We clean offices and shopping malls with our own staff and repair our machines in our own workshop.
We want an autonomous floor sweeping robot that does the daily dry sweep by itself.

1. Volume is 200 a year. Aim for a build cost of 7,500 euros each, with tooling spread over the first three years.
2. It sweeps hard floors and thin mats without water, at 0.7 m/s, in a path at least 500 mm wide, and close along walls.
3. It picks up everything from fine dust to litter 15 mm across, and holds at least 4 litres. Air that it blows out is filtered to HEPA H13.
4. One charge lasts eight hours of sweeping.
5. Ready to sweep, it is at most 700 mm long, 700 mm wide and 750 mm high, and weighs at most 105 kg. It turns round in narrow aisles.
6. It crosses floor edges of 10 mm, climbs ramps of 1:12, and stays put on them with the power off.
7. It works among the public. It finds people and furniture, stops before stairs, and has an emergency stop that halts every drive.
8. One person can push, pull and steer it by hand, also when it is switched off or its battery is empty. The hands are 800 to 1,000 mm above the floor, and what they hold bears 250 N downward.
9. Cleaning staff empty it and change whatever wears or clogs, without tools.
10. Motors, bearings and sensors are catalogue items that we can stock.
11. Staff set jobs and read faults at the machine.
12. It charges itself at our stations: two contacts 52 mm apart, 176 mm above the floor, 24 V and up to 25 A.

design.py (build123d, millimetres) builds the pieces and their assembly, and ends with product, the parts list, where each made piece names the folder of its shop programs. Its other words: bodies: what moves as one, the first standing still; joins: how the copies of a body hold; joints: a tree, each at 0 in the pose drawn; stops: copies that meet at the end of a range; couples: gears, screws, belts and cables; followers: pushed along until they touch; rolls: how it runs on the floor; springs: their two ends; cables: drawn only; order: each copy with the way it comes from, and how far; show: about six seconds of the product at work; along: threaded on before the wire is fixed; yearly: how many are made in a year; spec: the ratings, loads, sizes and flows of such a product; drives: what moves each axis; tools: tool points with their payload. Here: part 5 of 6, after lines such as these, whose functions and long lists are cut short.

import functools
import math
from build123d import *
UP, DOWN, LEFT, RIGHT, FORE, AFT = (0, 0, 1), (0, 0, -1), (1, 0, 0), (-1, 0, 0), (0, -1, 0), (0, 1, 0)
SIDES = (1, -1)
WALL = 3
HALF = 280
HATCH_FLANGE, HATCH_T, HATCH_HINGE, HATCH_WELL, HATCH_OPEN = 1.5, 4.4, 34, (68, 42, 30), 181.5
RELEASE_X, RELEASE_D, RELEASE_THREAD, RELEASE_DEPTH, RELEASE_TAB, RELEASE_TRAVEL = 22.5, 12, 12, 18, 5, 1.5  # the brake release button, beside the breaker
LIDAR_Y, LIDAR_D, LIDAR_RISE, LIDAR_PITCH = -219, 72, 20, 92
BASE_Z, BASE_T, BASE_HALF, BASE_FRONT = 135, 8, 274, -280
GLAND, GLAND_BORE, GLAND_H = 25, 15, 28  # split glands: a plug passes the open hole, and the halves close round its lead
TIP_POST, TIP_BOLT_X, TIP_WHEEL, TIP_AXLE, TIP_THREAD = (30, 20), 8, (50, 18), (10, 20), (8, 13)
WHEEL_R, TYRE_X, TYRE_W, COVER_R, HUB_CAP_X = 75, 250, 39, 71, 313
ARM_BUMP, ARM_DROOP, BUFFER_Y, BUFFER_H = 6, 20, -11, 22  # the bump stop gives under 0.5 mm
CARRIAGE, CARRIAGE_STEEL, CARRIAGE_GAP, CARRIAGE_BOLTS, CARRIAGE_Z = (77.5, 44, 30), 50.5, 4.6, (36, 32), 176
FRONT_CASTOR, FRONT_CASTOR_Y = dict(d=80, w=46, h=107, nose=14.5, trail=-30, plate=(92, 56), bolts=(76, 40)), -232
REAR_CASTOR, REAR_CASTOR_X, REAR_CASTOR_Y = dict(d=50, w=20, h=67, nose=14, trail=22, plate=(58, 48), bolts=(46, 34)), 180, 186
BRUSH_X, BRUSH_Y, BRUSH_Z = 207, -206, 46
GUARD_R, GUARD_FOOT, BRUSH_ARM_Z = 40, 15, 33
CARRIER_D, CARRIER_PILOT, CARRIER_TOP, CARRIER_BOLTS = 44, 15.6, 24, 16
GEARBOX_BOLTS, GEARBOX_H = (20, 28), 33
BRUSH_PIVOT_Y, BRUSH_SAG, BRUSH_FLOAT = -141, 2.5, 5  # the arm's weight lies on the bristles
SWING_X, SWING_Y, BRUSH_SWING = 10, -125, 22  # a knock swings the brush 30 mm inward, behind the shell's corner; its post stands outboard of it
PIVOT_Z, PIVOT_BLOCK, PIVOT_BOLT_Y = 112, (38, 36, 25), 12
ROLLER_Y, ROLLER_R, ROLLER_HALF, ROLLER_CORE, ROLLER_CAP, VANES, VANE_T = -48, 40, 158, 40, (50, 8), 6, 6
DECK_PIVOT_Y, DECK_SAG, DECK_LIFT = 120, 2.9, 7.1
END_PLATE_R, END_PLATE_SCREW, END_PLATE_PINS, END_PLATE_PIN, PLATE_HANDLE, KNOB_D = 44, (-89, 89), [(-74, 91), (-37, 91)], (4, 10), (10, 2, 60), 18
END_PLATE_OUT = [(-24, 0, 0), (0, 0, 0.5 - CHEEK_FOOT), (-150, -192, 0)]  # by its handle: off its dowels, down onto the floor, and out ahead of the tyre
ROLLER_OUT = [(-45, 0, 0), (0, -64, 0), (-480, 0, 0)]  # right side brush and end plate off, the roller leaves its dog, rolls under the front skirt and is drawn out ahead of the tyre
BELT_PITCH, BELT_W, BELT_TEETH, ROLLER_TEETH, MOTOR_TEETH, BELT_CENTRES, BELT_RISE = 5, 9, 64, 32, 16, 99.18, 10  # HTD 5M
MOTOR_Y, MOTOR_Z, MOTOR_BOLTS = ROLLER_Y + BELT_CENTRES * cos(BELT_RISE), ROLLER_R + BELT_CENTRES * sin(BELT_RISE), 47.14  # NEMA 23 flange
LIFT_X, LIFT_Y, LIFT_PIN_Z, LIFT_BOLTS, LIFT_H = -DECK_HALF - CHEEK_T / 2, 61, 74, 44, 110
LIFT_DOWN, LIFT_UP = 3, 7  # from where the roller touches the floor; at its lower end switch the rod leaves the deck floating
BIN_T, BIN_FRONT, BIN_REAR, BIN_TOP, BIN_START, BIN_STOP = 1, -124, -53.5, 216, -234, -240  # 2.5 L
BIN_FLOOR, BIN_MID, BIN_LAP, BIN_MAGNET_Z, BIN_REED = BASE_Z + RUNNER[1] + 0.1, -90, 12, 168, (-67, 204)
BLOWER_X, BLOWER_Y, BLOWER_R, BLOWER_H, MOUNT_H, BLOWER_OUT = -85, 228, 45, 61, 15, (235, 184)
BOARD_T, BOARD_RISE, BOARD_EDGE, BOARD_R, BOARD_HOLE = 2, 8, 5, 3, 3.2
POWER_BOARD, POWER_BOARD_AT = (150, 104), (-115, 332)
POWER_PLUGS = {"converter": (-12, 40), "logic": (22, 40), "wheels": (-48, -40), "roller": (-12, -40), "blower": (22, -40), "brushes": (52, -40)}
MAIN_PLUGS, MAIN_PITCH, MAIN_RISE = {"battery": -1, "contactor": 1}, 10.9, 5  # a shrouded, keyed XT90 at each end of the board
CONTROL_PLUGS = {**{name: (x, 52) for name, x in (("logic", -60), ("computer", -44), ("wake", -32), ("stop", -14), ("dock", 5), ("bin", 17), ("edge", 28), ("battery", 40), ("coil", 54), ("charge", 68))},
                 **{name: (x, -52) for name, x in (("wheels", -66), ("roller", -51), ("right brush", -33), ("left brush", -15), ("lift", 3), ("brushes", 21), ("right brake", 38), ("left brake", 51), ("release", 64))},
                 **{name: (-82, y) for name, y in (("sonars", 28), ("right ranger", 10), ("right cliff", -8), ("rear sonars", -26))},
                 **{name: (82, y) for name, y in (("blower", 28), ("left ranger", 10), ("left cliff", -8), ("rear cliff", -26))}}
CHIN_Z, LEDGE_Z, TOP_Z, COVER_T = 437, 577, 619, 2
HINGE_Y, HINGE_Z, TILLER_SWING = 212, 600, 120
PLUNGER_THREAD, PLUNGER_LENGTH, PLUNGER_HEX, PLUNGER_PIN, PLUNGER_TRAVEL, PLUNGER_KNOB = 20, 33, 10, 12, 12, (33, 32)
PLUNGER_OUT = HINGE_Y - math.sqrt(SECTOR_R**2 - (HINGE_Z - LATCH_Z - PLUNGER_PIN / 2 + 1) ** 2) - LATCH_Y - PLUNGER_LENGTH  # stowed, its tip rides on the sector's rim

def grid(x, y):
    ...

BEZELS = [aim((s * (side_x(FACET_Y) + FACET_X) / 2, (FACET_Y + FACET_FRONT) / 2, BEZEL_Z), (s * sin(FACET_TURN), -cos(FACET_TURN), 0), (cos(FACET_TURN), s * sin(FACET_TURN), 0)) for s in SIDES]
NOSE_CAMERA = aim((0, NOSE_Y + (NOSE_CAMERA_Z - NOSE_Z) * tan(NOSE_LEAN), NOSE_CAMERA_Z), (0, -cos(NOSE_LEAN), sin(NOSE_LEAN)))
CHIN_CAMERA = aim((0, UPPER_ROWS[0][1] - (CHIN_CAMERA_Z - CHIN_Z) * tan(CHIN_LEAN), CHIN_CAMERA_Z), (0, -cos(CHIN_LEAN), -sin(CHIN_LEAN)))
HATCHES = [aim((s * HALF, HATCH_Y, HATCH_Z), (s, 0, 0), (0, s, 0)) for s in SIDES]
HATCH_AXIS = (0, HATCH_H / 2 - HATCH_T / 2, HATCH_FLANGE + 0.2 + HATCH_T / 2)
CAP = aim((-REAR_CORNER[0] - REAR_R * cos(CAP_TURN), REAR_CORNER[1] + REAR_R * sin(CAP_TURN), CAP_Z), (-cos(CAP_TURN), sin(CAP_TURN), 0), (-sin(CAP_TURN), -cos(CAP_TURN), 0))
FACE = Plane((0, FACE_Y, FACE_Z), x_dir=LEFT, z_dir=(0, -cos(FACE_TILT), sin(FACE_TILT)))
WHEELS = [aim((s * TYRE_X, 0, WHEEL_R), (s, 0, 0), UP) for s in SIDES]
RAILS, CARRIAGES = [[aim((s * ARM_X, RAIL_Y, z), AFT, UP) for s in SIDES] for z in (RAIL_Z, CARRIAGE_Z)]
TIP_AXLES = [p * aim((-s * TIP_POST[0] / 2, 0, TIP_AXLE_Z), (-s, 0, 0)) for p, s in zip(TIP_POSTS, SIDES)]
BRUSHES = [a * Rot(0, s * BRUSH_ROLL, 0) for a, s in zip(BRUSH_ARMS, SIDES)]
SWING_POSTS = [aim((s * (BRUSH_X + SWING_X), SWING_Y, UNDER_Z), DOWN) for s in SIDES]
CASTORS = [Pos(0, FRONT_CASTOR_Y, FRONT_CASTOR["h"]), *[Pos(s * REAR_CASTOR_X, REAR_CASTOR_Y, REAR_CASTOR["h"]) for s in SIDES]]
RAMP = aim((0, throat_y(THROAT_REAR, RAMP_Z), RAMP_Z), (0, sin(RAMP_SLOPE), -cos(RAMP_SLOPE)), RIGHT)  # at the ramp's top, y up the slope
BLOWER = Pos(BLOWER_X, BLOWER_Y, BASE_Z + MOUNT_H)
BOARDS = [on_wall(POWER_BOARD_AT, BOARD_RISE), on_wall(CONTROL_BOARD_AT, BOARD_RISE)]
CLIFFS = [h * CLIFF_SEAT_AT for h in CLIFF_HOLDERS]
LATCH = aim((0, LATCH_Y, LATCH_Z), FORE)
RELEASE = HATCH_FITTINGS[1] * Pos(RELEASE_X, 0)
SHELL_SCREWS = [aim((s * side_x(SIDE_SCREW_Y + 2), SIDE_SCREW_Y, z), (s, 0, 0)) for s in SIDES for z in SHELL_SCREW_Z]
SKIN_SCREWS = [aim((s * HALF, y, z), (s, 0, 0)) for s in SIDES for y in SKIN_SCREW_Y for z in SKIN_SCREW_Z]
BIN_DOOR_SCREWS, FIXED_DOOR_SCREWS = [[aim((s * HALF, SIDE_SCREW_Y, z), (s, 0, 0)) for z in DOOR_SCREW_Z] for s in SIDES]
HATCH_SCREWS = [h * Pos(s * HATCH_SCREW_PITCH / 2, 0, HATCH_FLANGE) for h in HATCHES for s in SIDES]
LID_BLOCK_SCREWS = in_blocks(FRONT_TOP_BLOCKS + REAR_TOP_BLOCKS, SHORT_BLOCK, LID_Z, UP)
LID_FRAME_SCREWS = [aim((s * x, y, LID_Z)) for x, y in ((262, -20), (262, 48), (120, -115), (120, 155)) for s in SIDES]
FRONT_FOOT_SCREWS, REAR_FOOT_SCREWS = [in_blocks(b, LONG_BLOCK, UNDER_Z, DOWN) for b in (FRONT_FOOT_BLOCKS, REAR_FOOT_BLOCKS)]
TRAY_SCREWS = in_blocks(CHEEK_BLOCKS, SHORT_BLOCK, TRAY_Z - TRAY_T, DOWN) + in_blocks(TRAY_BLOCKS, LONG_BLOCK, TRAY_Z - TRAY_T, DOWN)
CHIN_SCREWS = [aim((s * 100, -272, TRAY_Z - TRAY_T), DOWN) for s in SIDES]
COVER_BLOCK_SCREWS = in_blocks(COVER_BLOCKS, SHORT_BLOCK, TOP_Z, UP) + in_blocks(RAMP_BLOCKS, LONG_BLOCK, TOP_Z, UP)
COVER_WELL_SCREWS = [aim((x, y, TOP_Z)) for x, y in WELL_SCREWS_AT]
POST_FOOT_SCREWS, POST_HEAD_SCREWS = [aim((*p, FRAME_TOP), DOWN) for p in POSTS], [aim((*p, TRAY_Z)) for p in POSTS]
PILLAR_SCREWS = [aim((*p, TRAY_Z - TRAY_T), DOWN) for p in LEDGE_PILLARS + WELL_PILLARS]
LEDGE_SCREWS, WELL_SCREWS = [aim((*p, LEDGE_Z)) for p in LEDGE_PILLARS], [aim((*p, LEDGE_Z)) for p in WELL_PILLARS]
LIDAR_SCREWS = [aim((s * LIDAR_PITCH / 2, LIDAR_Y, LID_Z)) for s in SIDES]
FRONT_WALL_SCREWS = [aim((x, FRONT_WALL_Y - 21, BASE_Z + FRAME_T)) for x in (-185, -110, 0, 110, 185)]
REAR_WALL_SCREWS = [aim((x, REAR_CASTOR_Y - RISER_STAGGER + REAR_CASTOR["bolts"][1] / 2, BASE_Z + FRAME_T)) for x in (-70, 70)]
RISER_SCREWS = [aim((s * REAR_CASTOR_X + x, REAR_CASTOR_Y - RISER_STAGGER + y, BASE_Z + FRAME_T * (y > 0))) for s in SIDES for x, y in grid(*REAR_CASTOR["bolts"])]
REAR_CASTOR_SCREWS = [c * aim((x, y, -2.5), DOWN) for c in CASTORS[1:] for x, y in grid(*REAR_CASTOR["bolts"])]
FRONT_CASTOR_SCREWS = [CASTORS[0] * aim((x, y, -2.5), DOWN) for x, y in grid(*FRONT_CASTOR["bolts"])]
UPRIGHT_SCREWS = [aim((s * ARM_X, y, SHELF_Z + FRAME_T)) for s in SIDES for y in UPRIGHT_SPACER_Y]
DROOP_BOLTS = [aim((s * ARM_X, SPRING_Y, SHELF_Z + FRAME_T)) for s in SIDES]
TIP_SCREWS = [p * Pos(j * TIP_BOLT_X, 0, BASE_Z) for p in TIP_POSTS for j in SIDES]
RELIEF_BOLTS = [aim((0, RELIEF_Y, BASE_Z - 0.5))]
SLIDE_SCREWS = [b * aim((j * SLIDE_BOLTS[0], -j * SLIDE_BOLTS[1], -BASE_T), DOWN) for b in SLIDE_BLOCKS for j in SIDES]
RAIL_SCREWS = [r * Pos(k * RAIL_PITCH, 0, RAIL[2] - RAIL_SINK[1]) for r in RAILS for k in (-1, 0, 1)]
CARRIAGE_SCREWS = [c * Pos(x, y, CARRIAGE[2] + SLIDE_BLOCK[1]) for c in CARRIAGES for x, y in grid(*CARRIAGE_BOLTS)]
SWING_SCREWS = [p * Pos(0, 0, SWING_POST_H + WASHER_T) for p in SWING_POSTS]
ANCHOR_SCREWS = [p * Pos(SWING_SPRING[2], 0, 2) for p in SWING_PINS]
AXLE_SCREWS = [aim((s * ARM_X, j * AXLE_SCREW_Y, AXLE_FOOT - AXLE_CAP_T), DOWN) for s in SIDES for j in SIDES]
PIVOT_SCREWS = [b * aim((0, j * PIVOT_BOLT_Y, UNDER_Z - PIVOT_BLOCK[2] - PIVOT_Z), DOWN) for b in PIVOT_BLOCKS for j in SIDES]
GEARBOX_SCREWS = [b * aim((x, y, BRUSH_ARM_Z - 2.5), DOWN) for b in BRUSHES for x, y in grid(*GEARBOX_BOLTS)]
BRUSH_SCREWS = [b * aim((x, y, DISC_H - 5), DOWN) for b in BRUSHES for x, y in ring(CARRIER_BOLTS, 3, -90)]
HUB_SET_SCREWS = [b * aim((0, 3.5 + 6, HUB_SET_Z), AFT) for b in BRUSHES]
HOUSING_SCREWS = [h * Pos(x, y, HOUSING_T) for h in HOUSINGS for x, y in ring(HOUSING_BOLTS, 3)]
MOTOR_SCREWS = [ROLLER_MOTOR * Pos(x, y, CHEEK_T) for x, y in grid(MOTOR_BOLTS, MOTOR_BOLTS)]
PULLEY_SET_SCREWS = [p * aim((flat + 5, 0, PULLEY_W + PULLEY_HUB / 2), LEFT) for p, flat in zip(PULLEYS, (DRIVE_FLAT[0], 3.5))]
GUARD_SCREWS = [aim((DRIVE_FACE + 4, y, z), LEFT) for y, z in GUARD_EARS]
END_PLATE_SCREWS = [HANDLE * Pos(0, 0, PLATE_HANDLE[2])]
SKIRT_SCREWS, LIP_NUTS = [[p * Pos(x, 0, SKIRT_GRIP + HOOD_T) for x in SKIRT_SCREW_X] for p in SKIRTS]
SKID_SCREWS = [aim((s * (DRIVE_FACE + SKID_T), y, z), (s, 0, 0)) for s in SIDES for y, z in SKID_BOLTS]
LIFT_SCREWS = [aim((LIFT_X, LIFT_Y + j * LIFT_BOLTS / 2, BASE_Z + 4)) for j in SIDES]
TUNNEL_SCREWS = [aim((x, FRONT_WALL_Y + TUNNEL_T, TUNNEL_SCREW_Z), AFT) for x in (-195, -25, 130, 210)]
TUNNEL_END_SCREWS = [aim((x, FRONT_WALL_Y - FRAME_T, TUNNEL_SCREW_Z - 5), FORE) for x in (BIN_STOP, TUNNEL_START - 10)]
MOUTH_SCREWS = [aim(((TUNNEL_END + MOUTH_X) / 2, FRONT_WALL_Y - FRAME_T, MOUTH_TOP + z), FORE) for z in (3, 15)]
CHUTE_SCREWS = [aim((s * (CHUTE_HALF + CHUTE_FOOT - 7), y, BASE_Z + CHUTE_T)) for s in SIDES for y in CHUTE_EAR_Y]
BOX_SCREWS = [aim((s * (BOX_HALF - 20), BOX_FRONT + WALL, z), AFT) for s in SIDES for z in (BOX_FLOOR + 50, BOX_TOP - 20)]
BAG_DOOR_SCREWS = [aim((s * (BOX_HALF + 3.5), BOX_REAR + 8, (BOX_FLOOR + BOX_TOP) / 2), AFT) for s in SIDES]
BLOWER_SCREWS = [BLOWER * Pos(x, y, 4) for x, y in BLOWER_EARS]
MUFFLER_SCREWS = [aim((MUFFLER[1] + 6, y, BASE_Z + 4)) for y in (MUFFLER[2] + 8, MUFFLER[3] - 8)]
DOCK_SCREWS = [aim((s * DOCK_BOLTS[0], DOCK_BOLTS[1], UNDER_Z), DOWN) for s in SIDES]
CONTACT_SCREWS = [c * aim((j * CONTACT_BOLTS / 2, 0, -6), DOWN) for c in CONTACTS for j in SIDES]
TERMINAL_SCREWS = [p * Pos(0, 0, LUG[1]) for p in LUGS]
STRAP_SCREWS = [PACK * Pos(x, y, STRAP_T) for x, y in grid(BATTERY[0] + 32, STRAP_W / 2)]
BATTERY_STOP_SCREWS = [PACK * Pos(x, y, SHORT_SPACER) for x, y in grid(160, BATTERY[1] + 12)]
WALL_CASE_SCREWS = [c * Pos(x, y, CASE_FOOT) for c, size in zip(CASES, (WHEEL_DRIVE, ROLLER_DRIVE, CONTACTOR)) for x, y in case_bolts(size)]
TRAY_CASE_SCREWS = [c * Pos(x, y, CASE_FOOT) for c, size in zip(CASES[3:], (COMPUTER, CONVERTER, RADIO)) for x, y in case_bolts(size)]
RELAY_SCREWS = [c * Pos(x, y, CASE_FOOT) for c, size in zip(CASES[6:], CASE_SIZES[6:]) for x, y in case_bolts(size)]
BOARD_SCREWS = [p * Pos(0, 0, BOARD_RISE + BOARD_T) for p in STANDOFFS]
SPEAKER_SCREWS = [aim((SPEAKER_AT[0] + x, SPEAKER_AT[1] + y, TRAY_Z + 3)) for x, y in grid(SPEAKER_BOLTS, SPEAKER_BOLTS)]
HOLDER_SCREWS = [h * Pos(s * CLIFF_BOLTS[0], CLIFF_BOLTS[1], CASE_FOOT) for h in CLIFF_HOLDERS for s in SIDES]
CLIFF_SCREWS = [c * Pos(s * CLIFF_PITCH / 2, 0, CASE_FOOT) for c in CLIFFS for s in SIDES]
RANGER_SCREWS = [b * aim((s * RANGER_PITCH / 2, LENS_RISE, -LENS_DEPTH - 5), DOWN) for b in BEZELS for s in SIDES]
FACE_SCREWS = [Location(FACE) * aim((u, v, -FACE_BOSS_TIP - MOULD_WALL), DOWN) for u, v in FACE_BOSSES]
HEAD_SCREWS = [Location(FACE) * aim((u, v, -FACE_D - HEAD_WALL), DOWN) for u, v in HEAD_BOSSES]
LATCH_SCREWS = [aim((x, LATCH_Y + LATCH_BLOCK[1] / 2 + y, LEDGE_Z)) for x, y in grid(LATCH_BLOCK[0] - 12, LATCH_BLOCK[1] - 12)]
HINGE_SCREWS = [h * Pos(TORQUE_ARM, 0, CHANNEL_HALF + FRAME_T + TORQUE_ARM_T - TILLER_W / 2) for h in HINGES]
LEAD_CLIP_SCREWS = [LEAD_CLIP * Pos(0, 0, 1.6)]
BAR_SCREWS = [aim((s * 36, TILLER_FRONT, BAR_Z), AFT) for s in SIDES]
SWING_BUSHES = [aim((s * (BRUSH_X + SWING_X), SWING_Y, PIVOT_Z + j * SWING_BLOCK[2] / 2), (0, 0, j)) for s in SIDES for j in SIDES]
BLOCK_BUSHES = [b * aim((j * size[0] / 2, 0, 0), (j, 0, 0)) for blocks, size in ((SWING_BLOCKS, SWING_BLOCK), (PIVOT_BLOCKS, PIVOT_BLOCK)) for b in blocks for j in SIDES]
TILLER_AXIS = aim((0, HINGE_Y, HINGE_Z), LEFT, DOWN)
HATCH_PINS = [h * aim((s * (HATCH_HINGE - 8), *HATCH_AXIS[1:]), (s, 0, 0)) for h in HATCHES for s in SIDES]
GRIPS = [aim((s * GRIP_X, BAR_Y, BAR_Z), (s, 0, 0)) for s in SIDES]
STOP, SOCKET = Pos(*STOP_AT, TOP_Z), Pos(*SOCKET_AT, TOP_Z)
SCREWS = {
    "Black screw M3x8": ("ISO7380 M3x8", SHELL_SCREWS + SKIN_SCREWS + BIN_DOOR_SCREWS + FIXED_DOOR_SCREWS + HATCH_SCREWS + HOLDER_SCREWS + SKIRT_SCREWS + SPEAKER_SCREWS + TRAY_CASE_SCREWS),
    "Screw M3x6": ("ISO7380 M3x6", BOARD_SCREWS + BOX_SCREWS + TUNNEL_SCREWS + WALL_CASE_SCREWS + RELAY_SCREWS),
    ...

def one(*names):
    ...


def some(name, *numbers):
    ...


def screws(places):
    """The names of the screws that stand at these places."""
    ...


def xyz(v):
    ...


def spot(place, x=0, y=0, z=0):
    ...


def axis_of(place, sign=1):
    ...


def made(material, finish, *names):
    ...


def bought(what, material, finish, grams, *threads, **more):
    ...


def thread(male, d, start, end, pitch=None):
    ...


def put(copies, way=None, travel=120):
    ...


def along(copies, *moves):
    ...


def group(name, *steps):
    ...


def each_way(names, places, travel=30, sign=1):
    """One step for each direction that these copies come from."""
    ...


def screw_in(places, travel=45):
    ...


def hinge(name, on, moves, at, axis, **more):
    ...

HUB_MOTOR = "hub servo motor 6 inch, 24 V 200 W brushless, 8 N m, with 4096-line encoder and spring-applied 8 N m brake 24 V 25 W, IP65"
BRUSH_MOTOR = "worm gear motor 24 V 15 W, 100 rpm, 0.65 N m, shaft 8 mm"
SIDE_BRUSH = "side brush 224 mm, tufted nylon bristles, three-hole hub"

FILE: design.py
BRUSHLESS = "brushless motor NEMA 23, 24 V 125 W, 3000 rpm, 0.4 N m, with Hall sensors, flatted shaft 8 x 21"
ACTUATOR = "in-line electric linear actuator 24 V 12 W, 200 N, 10 mm/s, stroke 10, self-locking, with end switches"
PLUNGER, HEPA = "index plunger M20x1.5, pin 12, travel 12, no rest position", "HEPA H13 panel filter 216 x 91 x 20, with foam gasket"
RIVET = "blind rivet 4 x 12, dome, aluminium, grip 6.5 to 8.5"
SLIDE, PUSH_BUTTON = "profile rail and carriage 20, standard, 140 long, 17.8 kN", "panel push button 12 mm, latching, flush, 2 A"
TORQUE_HINGE = "torque hinge cartridge 5 N m, knurled barrel 14 x 30, steel shaft 10 with torque arm"
SUCTION = "brushless vacuum motor 24 V 150 W, 30000 rpm, 9 kPa, with impeller and built-in driver"
TWIN_CASTOR, SMALL_CASTOR = "twin-wheel swivel castor 80 mm, plate 92 x 56, 80 kg", "swivel castor 50 mm, plate 58 x 48, 50 kg"
WIPING_ROLLER, STOP_BUTTON = "sweeping roller 80 x 316, six vanes of bristle and microfibre, 14 mm hexagon sockets", "low emergency stop switch for a 22 mm hole, red 40 mm mushroom, two NC contacts"
BLACK, WHITE, STEEL = "#1c1c1e plastic", "white plastic", "mild steel S235"

PIECES = {
    **made("ABS", WHITE, "Front shell", "Upper front shell", "Face housing", "Face back", "Bag door"),
    **made("ABS", "#2b2b2e plastic", "Corner bezel", "Brush guard"),
    **made("ABS", "grey plastic", "Bag box", "Muffler"),
    **made("PP", "#2b2b2e plastic", "Wheel cover"),
    **made("PA6-GF30", WHITE, "Tiller head"),
    **made("aluminium 5052-H32", "white paint", "Rear skin", "Upper rear skin", "Side door", "Tray"),
    **made("aluminium 5052-H32", "aluminium", "Top cover", "Ledge"),
    **made(STEEL, "zinc steel", "Lid"),
    **made(STEEL, "white paint", "Tiller well", "Tiller stop"),
    **made(STEEL, "black paint", "Base plate", "Front bulkhead", "Rear bulkhead", "Left upright", "Right upright", "Battery strap", "Axle cap", "Plate handle",
           "Deck hood", "Deck wall", "Drive cheek", "Idler cheek", "End plate", "Relief tab", "Skirt clamp", "Bin tunnel", "Chute", "Left chute side", "Right chute side"),
    **made("stainless steel 304", "stainless steel", "Bin trough"),
    **made("structural steel S355", "black paint", "Left brush arm", "Right brush arm"),
    **made("acetal (POM)", BLACK, "Deck skid"),
    **made("copper", "nickel", "Dock contact"),
    **made("aluminium 6061-T6", "aluminium", "Short block", "Long block", "Pillar", "Latch block", "Bin runner"),
    **made("aluminium 6061-T6", "black anodised", "Pivot block", "Swing block", "Wheel arm", "Slide block", "Tip post", "Castor riser", "Drive housing", "Idler housing"),
    **made("aluminium 6063-T6", "white paint", "Handlebar", "Cable post"),
    **made("aluminium 6061-T6", "white paint", "Tiller tube", "Tiller knuckle", "Tiller sector"),
    **made("free-cutting steel 11SMnPb30", "white paint", "Tier post"),
    **made("stainless steel 303", "stainless steel", "Swing post", "Brush pin", "Deck pin", "Lift pin", "Drive shaft", "Idler shaft"),
    **made("free-cutting steel 11SMnPb30", "zinc steel", "Spring seat", "Brush hub"),
    **made("spring steel", "blackened steel", "Wheel spring", "Relief spring"),
    **made("PA12", "white paint", "Hatch box", "Hatch flap", "Flank cap", "Nose bezel", "Chin bezel"),
    **made("PA12", "#2b2b2e plastic", "Belt guard", "Dock block", "Cliff holder", "Brush carrier"),
    **made("PA12", "grey plastic", "Chin rib", "Tunnel end", "Tunnel mouth", "Bin end", "Bin front"),
    **made("rubber NBR", "black rubber", "Front skirt", "Rear skirt"),
    **made("foam", "black foam", "Bin seal", "Door gasket", "Blower seal", "Battery pad"),
    **made("foam", "grey foam", "Prefilter", "Exhaust pad"),  # open-cell, so air passes
    **made("FR4", "green", "Power board", "Control board"),
    "Hub stator": bought(HUB_MOTOR, "steel", "steel", 1750),
    "Hub rotor": bought(HUB_MOTOR, "aluminium", "black paint", 1450),
    "Tyre": bought(HUB_MOTOR, "rubber", "black rubber", 450),
    "Wheel rail": bought(SLIDE, "bearing steel", "ground steel", 310),
    "Wheel carriage": bought(SLIDE, "bearing steel", "ground steel", 300, *[thread(False, 5, (x, y, CARRIAGE[2]), (x, y, CARRIAGE[2] - 6)) for x, y in grid(*CARRIAGE_BOLTS)]),
    "Tip wheel": bought("nylon wheel 50 x 18, plain bore 10, 70 kg", "PA6", BLACK, 38),
    "Tip axle": bought("shoulder screw 10 x 20, M8, ISO 7379, 12.9", "alloy steel 12.9", "blackened steel", 26.5, thread(True, TIP_THREAD[0], (0, 0, 0), (0, 0, -TIP_THREAD[1]))),
    "Swing pin": bought("grooved pin with neck DIN 1469, 8 x 35", "steel", "zinc steel", 13),
    "Swing spring": bought("extension spring 8 x 1.2, music wire, 41 long inside its hooks, 2.8 N/mm, initial tension 9 N", "spring steel", "zinc steel", 5),
    "Throat seal": bought("self-adhesive pile sealing strip 7 x 5, 0.77 m", "felt", "dark grey felt", 5),
    "Front castor plate": bought(TWIN_CASTOR, "steel", "black paint", 140),
    "Front castor fork": bought(TWIN_CASTOR, "steel", "black paint", 180),
    "Front castor wheel": bought(TWIN_CASTOR, "PA6", BLACK, 230),
    "Rear castor plate": bought(SMALL_CASTOR, "steel", "zinc steel", 90),
    "Rear castor fork": bought(SMALL_CASTOR, "steel", "zinc steel", 90),
    "Rear castor wheel": bought(SMALL_CASTOR, "PA6", BLACK, 45),
    "Brush motor": bought(BRUSH_MOTOR, "zinc alloy", "black paint", 390, *[thread(False, 4, (x, y, 0), (x, y, 8)) for x, y in grid(*GEARBOX_BOLTS)]),
    "Brush motor shaft": bought(BRUSH_MOTOR, "steel", "steel", 20),
    "Brush disc": bought(SIDE_BRUSH, "ABS", "#3a3a3e plastic", 130),
    "Bristles": bought(SIDE_BRUSH, "PA6", "#10bfb4 plastic", 45),
    "Roller core": bought(WIPING_ROLLER, "ABS", BLACK, 240),
    "Roller sleeve": bought(WIPING_ROLLER, "felt", "dark grey felt", 110),
    "Roller motor": bought(BRUSHLESS, "steel", "black paint", 900, *[thread(False, 4, (x, y, 0), (x, y, -9)) for x, y in grid(MOTOR_BOLTS, MOTOR_BOLTS)]),
    "Roller motor rotor": bought(BRUSHLESS, "steel", "steel", 210),
    **{name: bought(f"timing pulley HTD 5M, {teeth} teeth, 9 mm belt, bore {bore}", "aluminium 6061", "aluminium", grams, thread(False, 4, (bore / 2, 0, 18), (bore / 2 + 5, 0, 18)))
       for name, teeth, bore, grams in (("Roller pulley", ROLLER_TEETH, 12, 72), ("Motor pulley", MOTOR_TEETH, 8, 18))},
    "Belt": bought(f"timing belt round-tooth 5 mm, 9 wide, endless, {BELT_TEETH * BELT_PITCH} long, {BELT_TEETH} teeth", "rubber", "black rubber", 11, flexible=True),
    "Lift actuator": bought(ACTUATOR, "aluminium", "aluminium", 380),
    "Lift rod": bought(ACTUATOR, "stainless steel", "stainless steel", 120),
    "Blower": bought(SUCTION, "aluminium", "black paint", 620),
    "Impeller": bought(SUCTION, "aluminium", "aluminium", 70),
    "Hose": bought("suction hose, 38 mm bore", "TPU", "grey plastic", 160, flexible=True),
    "Hose clip": bought("worm-drive hose clip 32 to 50 mm", "stainless steel", "stainless steel", 18),
    "HEPA filter": bought(HEPA, "ABS", WHITE, 88),
    "Filter seal": bought(HEPA, "foam", "black foam", 3),
    "Dust bag": bought("nonwoven dust bag 2.5 L, 38 mm collar", "felt", "white felt", 30),
    "Battery": bought("LiFePO4 battery 24 V 50 Ah, with charging port and a management board on CAN", "steel", "blue paint", 12000),
    "Wheel drive": bought("two-channel servo drive 24 V, 15 A each and 30 A peak, CAN, with enable input", "aluminium", "black paint", 440),
    "Roller drive": bought("brushless motor driver 24 V 10 A", "aluminium", "black paint", 210),
    "Contactor": bought("DC contactor, 24 V coil, 50 A", "PA6", BLACK, 200),
    "Charge relay": bought("fused relay box, two 24 V 40 A relays, each with a 30 A fuse", "PA6", BLACK, 150),
    "Dock diode": bought("ideal diode module 60 V 50 A, with a protected sense tap on its input", "aluminium", "black paint", 70),
    "Computer": bought("fanless ARM navigation computer 12 V 10 W, with inertial sensor, CAN, USB and HDMI", "aluminium", "aluminium", 1300),
    "Converter": bought("DC-DC converter 24 V to 12 V, 8 A, with remote on input", "aluminium", "aluminium", 290),
    "Radio": bought("Wi-Fi and 4G router 12 V 4 W", "ABS", BLACK, 190),
    "Speaker": bought("voice loudspeaker, 2 inch, 8 ohm 5 W", "steel", "black paint", 110),
    "Lidar": bought("360 degree lidar 12 V 3 W, 72 mm", "PC", BLACK, 190, *[thread(False, 4, (s * LIDAR_PITCH / 2, 0, 0), (s * LIDAR_PITCH / 2, 0, -6)) for s in SIDES]),
    "Depth camera": bought("USB depth camera module 5 V 2 W", "aluminium", "black paint", 25),
    "Ranger": bought("time-of-flight ranging sensor 5 V", "ABS", BLACK, 8),
    "Sonar": bought("ultrasonic sensor 5 V, self-adhesive rim, 19 mm hole", "ABS", WHITE, 12),
    "Safety edge": bought("self-adhesive safety edge 27 x 8, 465 long, with 8k2 end resistor", "rubber", "black rubber", 85),
    "Cliff sensor": bought("infrared cliff sensor 5 V", "ABS", BLACK, 6),
    "Dock sensor": bought("infrared docking receiver 5 V", "ABS", BLACK, 2),
    "Reed switch": bought("reed switch, 8 mm barrel", "ABS", WHITE, 2),
    "Screen": bought("touch screen 10.1 inch, 12 V 6 W, with cover glass", "glass", WHITE, 420),
    "Grip": bought("handle grip 22 x 96", "rubber", "black rubber", 40),
    "Latch body": bought(PLUNGER, "zinc steel", "zinc steel", 66, thread(True, PLUNGER_THREAD, (0, 0, -1), (0, 0, -PLUNGER_LENGTH))),
    "Latch pin": bought(PLUNGER, "steel pin, blackened, with a pa6 knob", "black", 66),
    "Stop button": bought(STOP_BUTTON, "PA6", "#e0282e plastic", 42, thread(True, 22, (0, 0, -0.5), (0, 0, -13), 1.5)),
    "Stop head": bought(STOP_BUTTON, "PA6", "#e0282e plastic", 14),
    "Stop nut": bought("fixing ring M22 x 1.5", "PA6", "grey plastic", 4, thread(False, 22, (0, 0, -COVER_T), (0, 0, -COVER_T - 6), 1.5)),
    "Service socket": bought("GX aviation connector, 20 mm panel socket, 4 pins, with cap", "zinc alloy", "chrome", 35, thread(True, 20, (0, 0, 0), (0, 0, -14), 1)),
    "Charge socket": bought("charging socket 20 mm, 3 pins, 25 A", "zinc alloy", "nickel", 30, thread(True, 20, (0, 0, 0), (0, 0, -14), 1)),
    "Breaker": bought("push-pull circuit breaker 50 A DC, 20 mm bush", "PA6", BLACK, 45, thread(True, 20, (0, 0, 0), (0, 0, -14), 1)),
    "Release switch": bought(PUSH_BUTTON, "stainless steel 304", "stainless steel", 5, thread(True, RELEASE_D, (0, 0, 0), (0, 0, -RELEASE_THREAD), 0.75)),
    "Release button": bought(PUSH_BUTTON, "stainless steel 304", "stainless steel", 0.8),
    "Release nut": bought(PUSH_BUTTON, "nickel brass", "nickel", 1.1, thread(False, RELEASE_D, (0, 0, -2), (0, 0, -5), 0.75)),
    "Hole plug": bought("rubber blanking grommet, 12 mm hole", "rubber", "black rubber", 1, flexible=True),
    "Panel nut": bought("panel nut M20 x 1", "brass", "nickel", 3, thread(False, 20, (0, 0, 0), (0, 0, -2.5), 1)),
    "Key switch": bought("key switch 12 mm, 24 V 1 A", "zinc alloy", "nickel", 20, thread(True, 12, (0, 0, 0), (0, 0, -14), 1)),
    "Key nut": bought("panel nut M12 x 1", "brass", "nickel", 1, thread(False, 12, (0, 0, -WALL), (0, 0, -WALL - 2.5), 1)),
    "Buffer": bought(f"bump stop 20 x {BUFFER_H}, steel with a 3 mm polyurethane face, stud M6 x 8", "steel", "black rubber", 50, thread(True, 6, (0, 0, 0), (0, 0, -BASE_T))),
    "Hinge barrel": bought(TORQUE_HINGE, "steel", "steel", 18),
    "Hinge shaft": bought(TORQUE_HINGE, "steel", "zinc steel", 36),
    "Cable gland": bought("split cable gland M25 x 1.5 for leads with plugs, slit multi-hole insert", "PA6", BLACK, 16, thread(True, GLAND, (0, 0, 0), (0, 0, -BASE_T))),
    "Lead clip": bought("nylon P-clip for 5 mm cable, M4", "PA6", BLACK, 0.6),
    "Lug": bought("crimp ring terminal M4, 6 mm2, bare", "copper", "nickel", 1.5),
    "Blower mount": bought("rubber buffer mount 15 x 15 M4, stud 10 mm and tapped hole", "rubber", "black rubber", 8, thread(True, 4, (0, 0, 0), (0, 0, -10)), thread(False, 4, (0, 0, MOUNT_H), (0, 0, MOUNT_H - 5))),
    "Standoff": bought("male-female hexagon standoff M3 x 8 + 6, 5.5 across flats, brass", "brass", "brass", 1.8, thread(True, 3, (0, 0, 0), (0, 0, -6)), thread(False, 3, (0, 0, BOARD_RISE), (0, 0, 2))),
    "Grommet": bought("push-in rubber grommet, 30 mm hole, 24 mm bore", "rubber", "black rubber", 4.5, flexible=True),
    "Loop grommet": bought("push-in rubber grommet, 20 mm hole, 16 mm bore", "rubber", "black rubber", 1.8, flexible=True),
    "Blind rivet": bought(RIVET, "aluminium AlMg3.5", "aluminium", 0.42, set=True),
    "Rivet mandrel": bought(RIVET, "mild steel", "zinc steel", 0.47),
    "Upright spacer": bought("aluminium round spacer M6 x 30, plain, outside 12", "aluminium", "aluminium", 6.6),
    "Short spacer": bought("aluminium round spacer M6 x 20, plain, outside 12", "aluminium", "aluminium", 4.4),
    **{name: bought("large or penny washer ISO7093 M6, 18 x 1.6, zinc steel", "mild steel", "zinc steel", 2.8) for name in ("Droop washer", "Swing washer")},
    "Bush 12": bought("flanged plain bush 12 x 14 x 12, flange 20, plastic", "filled pa6 with solid lubricant", "dark grey plastic", 0.9),
    "Bush 8": bought("flanged plain bush 8 x 10 x 10, flange 15, plastic", "filled pa6 with solid lubricant", "dark grey plastic", 0.5),
    **{name: {"bought": size} for name, size in (
        ("Bearing inner ring", "BEARING 6001-2RS/C3"), ("Bearing outer ring", "BEARING 6001-2RS/C3"), ("Clip 7", "DIN6799 7"), ("Insert M3", "INSERT M3x6"), ("Insert M4", "INSERT M4x6"), ("Insert M6", "INSERT M6x12"),
        ("Droop nut", "ISO7040 M6"), ("Relief nut", "ISO4032 M6"), ("Hatch pin", "ISO2338 2x16"), ("Slide dowel", "ISO2338 8x16"), ("Plate dowel", "ISO2338 4x10"), ("Hatch magnet", "MAGNET 8x1.5"), ("Bin magnet", "MAGNET 12x3"), ("Reed magnet", "MAGNET 12x3"), ("Tiller rest", "FOOT 10x3"),
        ("Brush magnet", "MAGNET 12x3"), ("Anchor nut", "ISO4032 M4"), ("Lip stud", "STUD M3x10"), ("Lip nut", "ISO10511 M3"), ("Clinch nut M3", "CLINCH M3"), ("Clinch nut M4", "CLINCH M4"))},
    **{name: {"bought": size, "finish": "blackened steel" if name.startswith("Black") else "zinc steel"} for name, (size, _) in SCREWS.items()},
    "Thumb screw M5x70": bought(f"knurled knob screw M5 x 70, head {KNOB_D}", "steel", BLACK, 14, thread(True, 5, (0, 0, 0), (0, 0, -70))),
    "Thumb screw M4x12": bought("knurled thumb screw DIN 464, M4 x 12", "steel", "zinc steel", 9, thread(True, 4, (0, 0, 0), (0, 0, -12))),
}

HANDS = list(zip(("left", "right"), (1, 2), SIDES))
CASTOR_SET = [("front", "Front", 1, CASTORS[0], FRONT_CASTOR), ("left rear", "Rear", 1, CASTORS[1], REAR_CASTOR), ("right rear", "Rear", 2, CASTORS[2], REAR_CASTOR)]
DECK_FRAME = one("Deck hood", "Deck wall", "Drive cheek", "Idler cheek", "Relief tab")
BRUSH_ARM_NAMES = one("Left brush arm", "Right brush arm")


def half(places, n):
    """The left (1) or right (2) half of a list of places."""
    return places[(n - 1) * len(places) // 2:n * len(places) // 2]


BODIES = {
    "frame": one("Base plate"),
    **{f"{hand} arm": [f"Wheel arm-{n}", f"Wheel rail-{n}", f"Axle cap-{n}", f"Hub stator-{n}", *screws(half(AXLE_SCREWS, n) + half(RAIL_SCREWS, n))] for hand, n, _ in HANDS},
    **{f"{hand} tip wheel": [f"Tip wheel-{n}"] for hand, n, _ in HANDS},
    **{f"{hand} swing block": [f"Swing block-{n}", f"Swing pin-{n}", f"Brush pin-{n}", *[copy for name in ("Bush 12", "Bush 8", "Clip 7") for copy in some(name, 2 * n - 1, 2 * n)]] for hand, n, _ in HANDS},
    **{f"{hand} wheel": [f"Hub rotor-{n}", f"Tyre-{n}", f"Wheel cover-{n}"] for hand, n, _ in HANDS},
    **{f"{hand} brush arm": [BRUSH_ARM_NAMES[n - 1], f"Brush guard-{n}", f"Brush motor-{n}", *screws(half(GEARBOX_SCREWS, n))] for hand, n, _ in HANDS},
    **{f"{hand} brush": [f"Brush motor shaft-{n}", f"Brush hub-{n}", f"Brush carrier-{n}", f"Brush magnet-{n}", f"Brush disc-{n}", f"Bristles-{n}", *screws(half(BRUSH_SCREWS, n) + half(HUB_SET_SCREWS, n))] for hand, n, _ in HANDS},
    **{f"{hand} flap": [f"Hatch flap-{n}", f"Hatch magnet-{2 * n}"] for hand, n, _ in HANDS},
    **{f"{where} fork": [f"{kind} castor fork-{n}"] for where, kind, n, _, _ in CASTOR_SET},
    **{f"{where} castor": [f"{kind} castor wheel-{n}"] for where, kind, n, _, _ in CASTOR_SET},
    "deck": DECK_FRAME + one("Front skirt", "Rear skirt", "End plate", "Plate handle", "Drive housing", "Idler housing", "Roller motor", "Belt", "Belt guard") + some("Skirt clamp", 1, 2) + some("Bearing outer ring", 1, 2, 3)
    + [copy for name in ("Clinch nut M3", "Lip stud", "Lip nut") for copy in some(name, *range(1, 7))] + some("Plate dowel", 1, 2) + some("Deck skid", 1, 2)
    + screws(SKIRT_SCREWS + SKID_SCREWS + HOUSING_SCREWS + MOTOR_SCREWS + GUARD_SCREWS + END_PLATE_SCREWS),
    "roller": one("Roller core", "Roller sleeve", "Drive shaft", "Idler shaft", "Roller pulley") + some("Bearing inner ring", 1, 2, 3) + screws(PULLEY_SET_SCREWS[:1]),
    "roller rotor": one("Roller motor rotor", "Motor pulley") + screws(PULLEY_SET_SCREWS[1:]),
    "lift rod": one("Lift rod", "Lift pin") + some("Clip 7", 9, 10),
    "impeller": one("Impeller"),
    "tiller": one("Tiller knuckle", "Tiller tube", "Tiller sector", "Loop grommet", "Tiller head", "Face back", "Face housing", "Screen", "Handlebar") + some("Grip", 1, 2) + some("Hinge barrel", 1, 2) + ["Reed magnet-2"]
    + some("Blind rivet", 1, 2, 3, 4) + some("Rivet mandrel", 1, 2, 3, 4) + screws(FACE_SCREWS + HEAD_SCREWS + BAR_SCREWS),
    "latch pin": one("Latch pin"),
    "bin": one("Bin trough", "Bin end", "Bin front", "Bin seal", "Side door", "Reed magnet") + ["Bin magnet-2"] + some("Insert M3", 1, 2) + screws(BIN_DOOR_SCREWS),
    "stop head": one("Stop head"),
    "release button": one("Release button"),
}

GLUED = {
    "Front shell-1": some("Short block", 1, 2, 3, 4, 5) + some("Long block", 1, 2) + some("Corner bezel", 1, 2) + some("Sonar", 1, 2) + one("Nose bezel"),
    "Rear skin-1": some("Short block", 6, 7) + some("Long block", 3, 4) + some("Sonar", 3, 4) + one("Flank cap", "Safety edge"),
    "Upper front shell-1": some("Short block", 8, 9) + one("Chin rib", "Chin bezel"),
    "Upper rear skin-1": some("Short block", 10, 11, 12, 13) + some("Long block", 5, 6, 7, 8, 9, 10),
    "Nose bezel-1": ["Depth camera-1"], "Chin bezel-1": ["Depth camera-2"],
    "Hatch box-1": ["Hatch magnet-1", *some("Hatch pin", 1, 2)], "Hatch flap-1": ["Hatch magnet-2"], "Hatch box-2": ["Hatch magnet-3", *some("Hatch pin", 3, 4)], "Hatch flap-2": ["Hatch magnet-4"],
    "Tiller well-1": some("Short block", 14, 15) + some("Tiller rest", 1, 2), "Ledge-1": ["Reed switch-2"], "Tiller tube-1": ["Reed magnet-2"], "Face housing-1": one("Screen"), "Handlebar-1": some("Grip", 1, 2),
    "Tunnel end-1": one("Bin magnet", "Reed switch"), "Bin trough-1": one("Bin end", "Bin front"), "Bin end-1": ["Bin magnet-2", "Reed magnet-1"], "Bin front-1": one("Bin seal"),
    "Bag door-1": one("Door gasket"), "HEPA filter-1": one("Filter seal"), "Blower-1": one("Blower seal"), "Base plate-1": one("Exhaust pad", "Throat seal") + some("Bin runner", 1, 2),
    "Battery strap-1": some("Battery pad", 1, 2), "Brush carrier-1": ["Brush magnet-1"], "Brush carrier-2": ["Brush magnet-2"],
    "Dock block-1": one("Dock sensor"),
    "Brush disc-1": ["Bristles-1"], "Brush disc-2": ["Bristles-2"],
}
CLINCHED = {
    "Left upright": some("Clinch nut M4", 1, 3), "Right upright": some("Clinch nut M4", 2, 4), "Front bulkhead": some("Clinch nut M4", 5, 6), "Rear bulkhead": some("Clinch nut M4", 7, 8),
    "Tiller well": some("Clinch nut M4", *range(9, 15)), "Deck hood": some("Clinch nut M3", *range(1, 7)), "Deck wall": some("Lip stud", *range(1, 7)),
}
PRESSED = {
    "Tiller knuckle-1": some("Hinge barrel", 1, 2), "Base plate-1": some("Slide dowel", 1, 2, 3, 4), "Idler cheek-1": some("Plate dowel", 1, 2),
    **{f"Swing block-{n}": some("Bush 12", 2 * n - 1, 2 * n) + some("Bush 8", 2 * n - 1, 2 * n) + [f"Swing pin-{n}"] for n in (1, 2)},
    **{f"Pivot block-{n}": some("Bush 8", 2 * n + 3, 2 * n + 4) for n in (1, 2)},
    "Bin front-1": some("Insert M3", 1, 2), "Tunnel end-1": some("Insert M3", 3, 4), "Bag box-1": some("Insert M4", 1, 2), "Dock block-1": some("Insert M6", 1, 2),
    **{f"{sheet}-1": nuts for sheet, nuts in CLINCHED.items()},
    **{f"Blind rivet-{n}": [f"Rivet mandrel-{n}"] for n in (1, 2, 3, 4)},  # the mandrel's head is drawn into the rivet as it is set
    "Drive housing-1": some("Bearing outer ring", 1, 2), "Idler housing-1": ["Bearing outer ring-3"], "Drive shaft-1": some("Bearing inner ring", 1, 2), "Idler shaft-1": ["Bearing inner ring-3"],
}
WELDED = {"Deck hood-1": one("Drive cheek", "Idler cheek"), "Deck wall-1": one("Drive cheek", "Idler cheek", "Relief tab"), "Chute-1": one("Left chute side", "Right chute side"),
          "Tiller tube-1": one("Tiller knuckle", "Tiller sector"), "Tiller knuckle-1": one("Tiller sector"), "Tiller well-1": one("Tiller stop"), "End plate-1": one("Plate handle")}  # all TIG
SNAPPED = {"Hub rotor-1": ["Wheel cover-1"], "Hub rotor-2": ["Wheel cover-2"]}
CLAMPED = {"Hose-1": some("Hose clip", 1, 2)}
MAGNETS = {"Brush hub-1": ["Brush magnet-1"], "Brush hub-2": ["Brush magnet-2"]}

JOINTS = [
    *[{"name": f"{hand} suspension", "type": "slide", "on": "frame", "moves": f"{hand} arm", "at": spot(CARRIAGES[n - 1]), "axis": xyz(UP), "range": [-ARM_DROOP, ARM_BUMP]} for hand, n, _ in HANDS],
    *[hinge(f"{hand} tip wheel", "frame", f"{hand} tip wheel", spot(TIP_AXLES[n - 1]), LEFT) for hand, n, _ in HANDS],
    *[hinge(f"{hand} wheel", f"{hand} arm", f"{hand} wheel", (s * TYRE_X, 0, WHEEL_R), LEFT) for hand, _, s in HANDS],
    *[hinge(f"{where} swivel", "frame", f"{where} fork", spot(place), UP) for where, _, _, place, _ in CASTOR_SET],
    *[hinge(f"{where} castor", f"{where} fork", f"{where} castor", spot(place, 0, size["trail"], size["d"] / 2 - size["h"]), LEFT) for where, _, _, place, size in CASTOR_SET],
    *[hinge(f"{hand} brush swing", "frame", f"{hand} swing block", spot(SWING_POSTS[n - 1]), (0, 0, -s), range=[0, BRUSH_SWING]) for hand, n, s in HANDS],
    *[hinge(f"{hand} brush float", f"{hand} swing block", f"{hand} brush arm", (s * BRUSH_X, BRUSH_PIVOT_Y, PIVOT_Z), RIGHT, range=[-BRUSH_SAG, BRUSH_FLOAT], holds_by="load") for hand, _, s in HANDS],  # the floor carries it
    *[hinge(f"{hand} brush", f"{hand} brush arm", f"{hand} brush", spot(BRUSHES[n - 1]), axis_of(BRUSHES[n - 1], -s)) for hand, n, s in HANDS],
    {"name": "lift", "type": "slide", "on": "frame", "moves": "lift rod", "at": [LIFT_X, LIFT_Y, LIFT_PIN_Z], "axis": xyz(UP), "range": [-LIFT_DOWN, LIFT_UP]},
    hinge("deck", "frame", "deck", (0, DECK_PIVOT_Y, PIVOT_Z), RIGHT, range=[-DECK_SAG, DECK_LIFT]),
    hinge("roller", "deck", "roller", (0, ROLLER_Y, ROLLER_R), LEFT),
    hinge("roller rotor", "deck", "roller rotor", (0, MOTOR_Y, MOTOR_Z), LEFT),
    hinge("blower", "frame", "impeller", spot(BLOWER), UP),
    hinge("tiller", "frame", "tiller", (0, HINGE_Y, HINGE_Z), RIGHT, range=[0, TILLER_SWING], holds_by=one("Hinge shaft", "Hinge barrel")),
    {"name": "latch", "type": "slide", "on": "frame", "moves": "latch pin", "at": spot(LATCH), "axis": xyz(AFT), "range": [-PLUNGER_OUT, PLUNGER_TRAVEL - PLUNGER_OUT]},  # shoots in by itself; its knob frees the tiller
    {"name": "bin", "type": "slide", "on": "frame", "moves": "bin", "at": [0, BIN_MID, BIN_MAGNET_Z], "axis": xyz(LEFT), "range": [0, HALF - BIN_STOP + 5], "comes_out": True},  # the two bin magnets keep it shut
    *[hinge(f"{hand} hatch", "frame", f"{hand} flap", spot(HATCHES[n - 1], *HATCH_AXIS), (0, -s, 0), range=[0, HATCH_OPEN], holds_by="hand") for hand, n, s in HANDS],  # falls shut onto its magnets
    {"name": "stop", "type": "slide", "on": "frame", "moves": "stop head", "at": spot(STOP), "axis": xyz(DOWN), "range": [0, 5], "holds_by": one("Stop head", "Stop button")},
    {"name": "brake release", "type": "slide", "on": "frame", "moves": "release button", "at": spot(RELEASE), "axis": axis_of(RELEASE, -1), "range": [0, RELEASE_TRAVEL], "holds_by": one("Release button", "Release switch")},
]


def clips(name, *numbers):
    return put(some(name, *numbers), DOWN, 25)


def blocks_on(name, numbers, way):
    """Blocks go onto their plate, where its screws place them."""
    return put(some(name, *numbers), way, 30)


def clinched(sheet, way):
    return group(sheet.lower(), put(one(sheet)), put(CLINCHED[sheet], way, 8))


def bearing_group(name, numbers, inward):
    rings = [put([f"Bearing inner ring-{n}", f"Bearing outer ring-{n}"], inward, 40) for n in numbers]
    return group(name.lower(), put([f"{name} housing-1"]), rings, put([f"{name} shaft-1"], inward, 70))


ORDER = [step for steps in [
    put(one("Base plate")), put(some("Slide dowel", 1, 2, 3, 4) + ["Cable gland-5"], UP, 20),
    *[group(f"{hand} slide", put([f"Slide block-{n}"]), put([f"Wheel carriage-{n}"], FORE, 40), screw_in(half(CARRIAGE_SCREWS, n))) for hand, n, _ in HANDS],
    *[group(f"{hand} tip wheel", put([f"Tip post-{n}"]), put([f"Tip wheel-{n}"], (-s, 0, 0), 30), put([f"Tip axle-{n}"], (-s, 0, 0), 40)) for hand, n, s in HANDS],
    put(["@left slide", "@right slide"], UP), put(["@left tip wheel", "@right tip wheel"], DOWN), screw_in(SLIDE_SCREWS + TIP_SCREWS),
    *[[group(f"cliff {n}", put([f"Cliff holder-{n}"]), put([f"Cliff sensor-{n}"], axis_of(p), 20), screw_in(CLIFF_SCREWS[2 * n - 2:2 * n])), put([f"@cliff {n}"], DOWN)] for n, p in enumerate(CLIFFS, 1)],
    screw_in(HOLDER_SCREWS),
    # Roller deck: its pivot blocks are pinned to it on the bench, and so find their own line
    *[group(f"pivot {n}", put([f"Pivot block-{n}"]), each_way(some("Bush 8", 2 * n + 3, 2 * n + 4), half(BLOCK_BUSHES[4:], n))) for n in (1, 2)],
    put(one("Lift actuator", "Lift rod"), UP), screw_in(LIFT_SCREWS), screw_in(RELIEF_BOLTS, 100), put(one("Relief nut"), DOWN),
    bearing_group("Drive", (1, 2), RIGHT), bearing_group("Idler", (3,), LEFT),
    clinched("Deck hood", AFT), clinched("Deck wall", axis_of(RAMP, -1)),
    group("deck", put(["@deck hood"]), put(one("Drive cheek"), LEFT), put(one("Idler cheek"), RIGHT), put(["@deck wall"], AFT, 140), put(one("Relief tab"), AFT), put(some("Plate dowel", 1, 2), RIGHT, 20),
          put(one("Rear skirt"), axis_of(RAMP), 60), put(["Skirt clamp-2"], axis_of(RAMP), 60), put(some("Lip nut", *range(1, 7)), axis_of(RAMP), 30),
          each_way(some("Deck skid", 1, 2), WHEELS), screw_in(SKID_SCREWS),
          put(["@drive"], LEFT), screw_in(half(HOUSING_SCREWS, 1)),
          put(one("Roller motor", "Roller motor rotor"), RIGHT), screw_in(MOTOR_SCREWS), put(one("Roller pulley", "Motor pulley"), LEFT), screw_in(PULLEY_SET_SCREWS),
          {"put": one("Belt"), "in_place": "wound"},  # it is endless, and goes on with the pulleys before the motor is drawn tight
          put(one("Belt guard"), LEFT), screw_in(GUARD_SCREWS),
          put(["@pivot 1", "@pivot 2"], UP, 60), each_way(some("Deck pin", 1, 2), WHEELS, 60), clips("Clip 7", 5, 6, 7, 8)),
    put(one("Throat seal"), UP, 30), put(["@deck"], DOWN, 160), screw_in(PIVOT_SCREWS), put(one("Lift pin"), RIGHT), clips("Clip 7", 9, 10),
    put(one("Relief spring"), DOWN), put(["Droop washer-3"], DOWN), put(["Droop nut-3"], DOWN),
    # Frame
    put(some("Castor riser", 1, 2), DOWN), screw_in(RISER_SCREWS[1::2]),
    clinched("Rear bulkhead", DOWN), put(["@rear bulkhead"], UP), screw_in(RISER_SCREWS[::2] + REAR_WALL_SCREWS),
    clinched("Front bulkhead", DOWN), put(["@front bulkhead"], UP), screw_in(FRONT_WALL_SCREWS),
    put(some("Grommet", *range(1, 7)), FORE, 20),
    # Bin tunnel and suction
    group("tunnel end", put(one("Tunnel end")), put(some("Insert M3", 3, 4), RIGHT, 20), put(["Bin magnet-1"], LEFT, 60), put(["Reed switch-1"], RIGHT, 20)),
    put(["@tunnel end"], RIGHT), screw_in(TUNNEL_END_SCREWS), put(some("Bin runner", 1, 2), UP, 40), put(one("Bin tunnel"), LEFT, 520), screw_in(TUNNEL_SCREWS), put(one("Tunnel mouth"), LEFT), screw_in(MOUTH_SCREWS),
    put(one("Exhaust pad"), UP), put(one("Muffler"), UP), screw_in(MUFFLER_SCREWS), put(some("Blower mount", 1, 2, 3, 4), UP),
    along(one("Blower", "Impeller"), (-6, 0, 0), (0, 0, 300)), screw_in(BLOWER_SCREWS), put(one("Blower seal"), UP),
    group("dock", put(one("Dock block")), put(some("Insert M6", 1, 2), DOWN, 20), put(some("Dock contact", 1, 2), AFT, 20), put(some("Lug", 1, 2), FORE, 30), screw_in(CONTACT_SCREWS + TERMINAL_SCREWS),
          put(one("Dock sensor"), AFT, 20)),
    put(["@dock"], UP), screw_in(DOCK_SCREWS, 150),
    group("bag box", put(one("Bag box")), put(some("Insert M4", 1, 2), AFT, 20)), put(["@bag box"], AFT, 160), screw_in(BOX_SCREWS, 130),
    put(one("HEPA filter", "Filter seal"), AFT), put(one("Prefilter"), AFT), put(one("Dust bag"), AFT),
    group("chute", put(one("Chute")), each_way(one("Left chute side", "Right chute side"), WHEELS)),
    along(["@chute"], (0, 0, LIFT_H + 5), (0, 25, 0), (0, 0, 200)), screw_in(CHUTE_SCREWS),
    put(some("Short spacer", 5, 6, 7, 8), UP), screw_in(BATTERY_STOP_SCREWS), put(one("Battery"), UP, 300),
    group("strap", put(some("Battery pad", 1, 2)), put(one("Battery strap"), UP, 220)), put(["@strap"], UP, 300), screw_in(STRAP_SCREWS),
    along(["Hose clip-1"], (0, 0, 30), (30, 40, 0), (0, 0, 160)), along(["Hose clip-2"], (0, -60, 0), (0, 0, 100)), {"put": one("Hose"), "in_place": "threaded"},
    # Drives and boards
    put(one("Wheel drive", "Roller drive", "Contactor"), FORE, 180), screw_in(WALL_CASE_SCREWS), put(one("Charge relay", "Dock diode"), AFT), screw_in(RELAY_SCREWS),
    put(some("Standoff", *range(1, 9)), FORE, 30), put(one("Power board", "Control board"), FORE, 160), screw_in(BOARD_SCREWS), put(some("Cable gland", 1, 2, 3, 4), UP, 300),
    # Running gear
    put(some("Upright spacer", 1, 2, 3, 4), UP), clinched("Left upright", DOWN), put(["@left upright"], LEFT), clinched("Right upright", DOWN), put(["@right upright"], RIGHT), screw_in(UPRIGHT_SCREWS), screw_in(DROOP_BOLTS, 140),
    put(some("Buffer", 1, 2), DOWN), put(some("Spring seat", 1, 2), DOWN, 170), put(some("Wheel spring", 1, 2), DOWN, 170),
    *[[group(f"{hand} arm", put([f"Wheel arm-{n}"]), put([f"Wheel rail-{n}"], AFT, 30), screw_in(half(RAIL_SCREWS, n))), put([f"@{hand} arm"], DOWN, 220)] for hand, n, _ in HANDS],  # the rail pushes the carriage's keeper out
    put(some("Droop washer", 1, 2), DOWN), put(some("Droop nut", 1, 2), DOWN),
    *[[put([f"Hub stator-{n}", f"Hub rotor-{n}", f"Tyre-{n}"], DOWN, 160), put([f"Wheel cover-{n}"], (s, 0, 0), 40)] for _, n, s in HANDS],
    put(some("Axle cap", 1, 2), DOWN), screw_in(AXLE_SCREWS),
    # The roller goes in the way that it is changed
    along(one("Roller core", "Roller sleeve"), *ROLLER_OUT),
    group("end plate", put(one("End plate")), put(one("Plate handle"), RIGHT, 20), put(["@idler"], RIGHT), screw_in(half(HOUSING_SCREWS, 2))), along(["@end plate"], *END_PLATE_OUT), screw_in(END_PLATE_SCREWS, 90),
    put(one("Front skirt"), FORE, 15), put(["Skirt clamp-1"], FORE, 15), screw_in(SKIRT_SCREWS),
    put(some("Short spacer", 1, 2, 3, 4), DOWN),
    *[put([f"{kind} castor {part}-{n}" for part in ("plate", "fork", "wheel")], DOWN) for _, kind, n, _, _ in CASTOR_SET], screw_in(FRONT_CASTOR_SCREWS + REAR_CASTOR_SCREWS),
    *[group(f"{hand} swing", put([f"Swing block-{n}"]), each_way(some("Bush 8", 2 * n - 1, 2 * n), half(BLOCK_BUSHES[:4], n)), each_way(some("Bush 12", 2 * n - 1, 2 * n), half(SWING_BUSHES, n)),
            put([f"Swing pin-{n}", f"Swing post-{n}"], UP, 40)) for hand, n, _ in HANDS],
    put(["@left swing", "@right swing"], DOWN), put(some("Swing washer", 1, 2), DOWN), screw_in(SWING_SCREWS),
    *[along([f"Swing spring-{n}"], (0, 0, 20), (0, -60, 0)) for n in (1, 2)], put(some("Anchor nut", 1, 2), FORE, 30), screw_in(ANCHOR_SCREWS),
    *[[group(f"{hand} brush drive", put([arm]), put([f"Brush motor-{n}", f"Brush motor shaft-{n}"], axis_of(brush)), put([f"Brush guard-{n}"], axis_of(brush, -1)),
             screw_in(half(GEARBOX_SCREWS, n)), put([f"Brush hub-{n}"], axis_of(brush, -1)), screw_in(half(HUB_SET_SCREWS, n), 60)),
       put([f"@{hand} brush drive"], DOWN), put([f"Brush pin-{n}"], (-s, 0, 0), 60)] for (hand, n, s), arm, brush in zip(HANDS, BRUSH_ARM_NAMES, BRUSHES)],
    clips("Clip 7", 1, 2, 3, 4),
    # Lid and lower skins. The blocks are screwed to lid and base plate first, and each skin is bonded onto them where they stand.
    blocks_on("Long block", (1, 2, 3, 4), UP), screw_in(FRONT_FOOT_SCREWS + REAR_FOOT_SCREWS, 150),
    group("lid", put(one("Lid")), put(one("Lidar"), DOWN), screw_in(LIDAR_SCREWS), put(some("Tier post", 1, 2, 3), UP), screw_in(POST_FOOT_SCREWS), blocks_on("Short block", range(1, 8), DOWN), screw_in(LID_BLOCK_SCREWS)),
    put(["@lid"], UP), screw_in(LID_FRAME_SCREWS), put(one("Cable post"), UP),
    group("rear skin", put(one("Rear skin")), put(one("Flank cap"), axis_of(CAP), 30), put(some("Sonar", 3, 4) + one("Safety edge"), AFT, 90)),
    put(["@rear skin"], AFT, 360), screw_in(SKIN_SCREWS),
    group("bag door", put(one("Bag door")), put(one("Door gasket"), FORE, 20)), put(["@bag door"], AFT), screw_in(BAG_DOOR_SCREWS),
    *[[group(f"{hand} hatch", put([f"Hatch box-{n}"]), put(fittings, (s, 0, 0)), put(nuts, (-s, 0, 0)), put([f"Hatch magnet-{2 * n - 1}"], (s, 0, 0), 20)),
       put([f"@{hand} hatch"], (s, 0, 0)), *screw_in(half(HATCH_SCREWS, n)),
       group(f"{hand} flap", put([f"Hatch flap-{n}"]), put([f"Hatch magnet-{2 * n}"], (-s, 0, 0), 20)), put([f"@{hand} flap"], (s, 0, 0)),
       *each_way(some("Hatch pin", 2 * n - 1, 2 * n), half(HATCH_PINS, n))]
      for (hand, n, s), fittings, nuts in zip(HANDS, (one("Charge socket", "Hole plug"), one("Breaker", "Release switch", "Release button")), (["Panel nut-1"], ["Panel nut-2", "Release nut-1"]))],
    *[group(f"{hand} ranger", put([f"Corner bezel-{n}"]), put([f"Ranger-{n}"], axis_of(BEZELS[n - 1], -1), 30), screw_in(half(RANGER_SCREWS, n))) for hand, n, _ in HANDS],
    group("front shell", put(one("Front shell")), each_way(["@left ranger", "@right ranger"], BEZELS, 40),
          put(one("Nose bezel"), axis_of(NOSE_CAMERA), 30), put(["Depth camera-1"], axis_of(NOSE_CAMERA), 30), put(some("Sonar", 1, 2), FORE, 30)),
    put(["@front shell"], FORE, 300), screw_in(SHELL_SCREWS),
    put(["Side door-2"], RIGHT), screw_in(FIXED_DOOR_SCREWS),
    group("bin", put(one("Bin front")), put(some("Insert M3", 1, 2), LEFT, 20), put(one("Bin trough"), RIGHT, 40), put(one("Bin seal"), RIGHT, 520), put(one("Bin end"), RIGHT, 40),
          put(["Bin magnet-2", "Reed magnet-1"], RIGHT, 20), put(one("Side door"), LEFT, 20), screw_in(BIN_DOOR_SCREWS)),
    put(["@bin"], LEFT, 560),
    *[[group(f"{hand} brush", put([f"Brush carrier-{n}"]), put([f"Brush magnet-{n}"], axis_of(p), 20), put([f"Brush disc-{n}", f"Bristles-{n}"], axis_of(p, -1), 20), screw_in(half(BRUSH_SCREWS, n))),
       along([f"@{hand} brush"], axis_of(p, GUARD_FOOT - CARRIER_TOP - 1), Plane(p).x_dir * 60 * s, (160 * s, -60, 0))] for (hand, n, s), p in zip(HANDS, BRUSHES)],
    # Upper tier and tiller; its skins are bonded onto their blocks in place too
    group("upper front", put(one("Upper front shell")), put(one("Chin bezel"), axis_of(CHIN_CAMERA), 30), put(["Depth camera-2"], axis_of(CHIN_CAMERA), 30)),
    group("upper rear", put(one("Upper rear skin")), put(one("Key switch"), RIGHT, 40), put(one("Key nut"), LEFT, 40)),
    group("tray", put(one("Tray")), put(one("Computer", "Converter", "Radio", "Speaker"), UP), screw_in(TRAY_CASE_SCREWS + SPEAKER_SCREWS), put(some("Pillar", *range(1, 9)), UP), screw_in(PILLAR_SCREWS),
          blocks_on("Short block", (8, 9), UP), blocks_on("Long block", (5, 6, 7, 8), UP), put(one("Chin rib"), UP, 30), screw_in(TRAY_SCREWS + CHIN_SCREWS),
          put(["@upper front"], FORE, 280), put(["@upper rear"], AFT, 380)),
    put(["@tray"], UP), screw_in(POST_HEAD_SCREWS), put(one("Ledge"), UP), screw_in(LEDGE_SCREWS), put(["Reed switch-2"], UP, 60),
    group("latch", put(one("Latch block")), put(one("Latch body", "Latch pin"), FORE, 50), put(one("Lead clip"), DOWN, 20), screw_in(LEAD_CLIP_SCREWS)),
    group("well", put(one("Tiller well")), put(one("Tiller stop"), UP, 40), put(CLINCHED["Tiller well"], DOWN, 8), put(some("Tiller rest", 1, 2), UP, 50),
          put(["@latch"], DOWN, 30), screw_in(LATCH_SCREWS)),
    along(["@well"], (0, 0, 6), (0, -20, 0), (0, 0, 120)), screw_in(WELL_SCREWS, 60),
    group("tiller", put(one("Face back")), put(one("Face housing"), FACE.z_dir, 60), screw_in(FACE_SCREWS), put(one("Screen"), FACE.z_dir, 30),
          put(one("Tiller head"), AFT), screw_in(HEAD_SCREWS), put(one("Handlebar"), LEFT, 420), screw_in(BAR_SCREWS), each_way(some("Grip", 1, 2), GRIPS, 110),
          group("tube", put(one("Tiller tube")), put(one("Tiller knuckle"), AFT, 60), put(one("Tiller sector"), DOWN, 40), put(one("Loop grommet"), DOWN, 20), put(["Reed magnet-2"], FORE, 170)),
          put(["@tube"], AFT, 60), [put([f"Blind rivet-{n}", f"Rivet mandrel-{n}"], DOWN, 20) for n in (1, 2, 3, 4)]),
    {**put(["@tiller"], UP, 140), "turn": {"at": spot(TILLER_AXIS), "axis": xyz(RIGHT), "angle": 90}},
    *[along([f"Hinge shaft-{n}", f"Hinge barrel-{n}"], (60 * s, 0, 0), (0, 0, 120)) for _, n, s in HANDS], screw_in(HINGE_SCREWS),
    group("cover", put(one("Top cover")), put(one("Stop button", "Stop head"), UP), put(one("Service socket"), UP), put(one("Stop nut") + ["Panel nut-3"], DOWN),
          blocks_on("Short block", range(10, 16), DOWN), blocks_on("Long block", (9, 10), DOWN), screw_in(COVER_BLOCK_SCREWS)),
    put(["@cover"], UP), screw_in(COVER_WELL_SCREWS),
] for step in (steps if isinstance(steps, list) else [steps])]


def power(name, pin=0):
    return [spot(BOARDS[0], POWER_PLUGS[name][0] + pin, POWER_PLUGS[name][1], z) for z in (BOARD_T, 32)]


def main_plug(name, pole):
    """Out of the upper (1) or lower (-1) pole of a plug at the power board's end."""
    return [spot(BOARDS[0], MAIN_PLUGS[name] * (POWER_BOARD[0] / 2 + out), pole * MAIN_PITCH / 2, BOARD_T + MAIN_RISE) for out in (-4, 16)]

def control(name, pin=0):
    return [spot(BOARDS[1], CONTROL_PLUGS[name][0] + pin, CONTROL_PLUGS[name][1], z) for z in (BOARD_T, 28)]
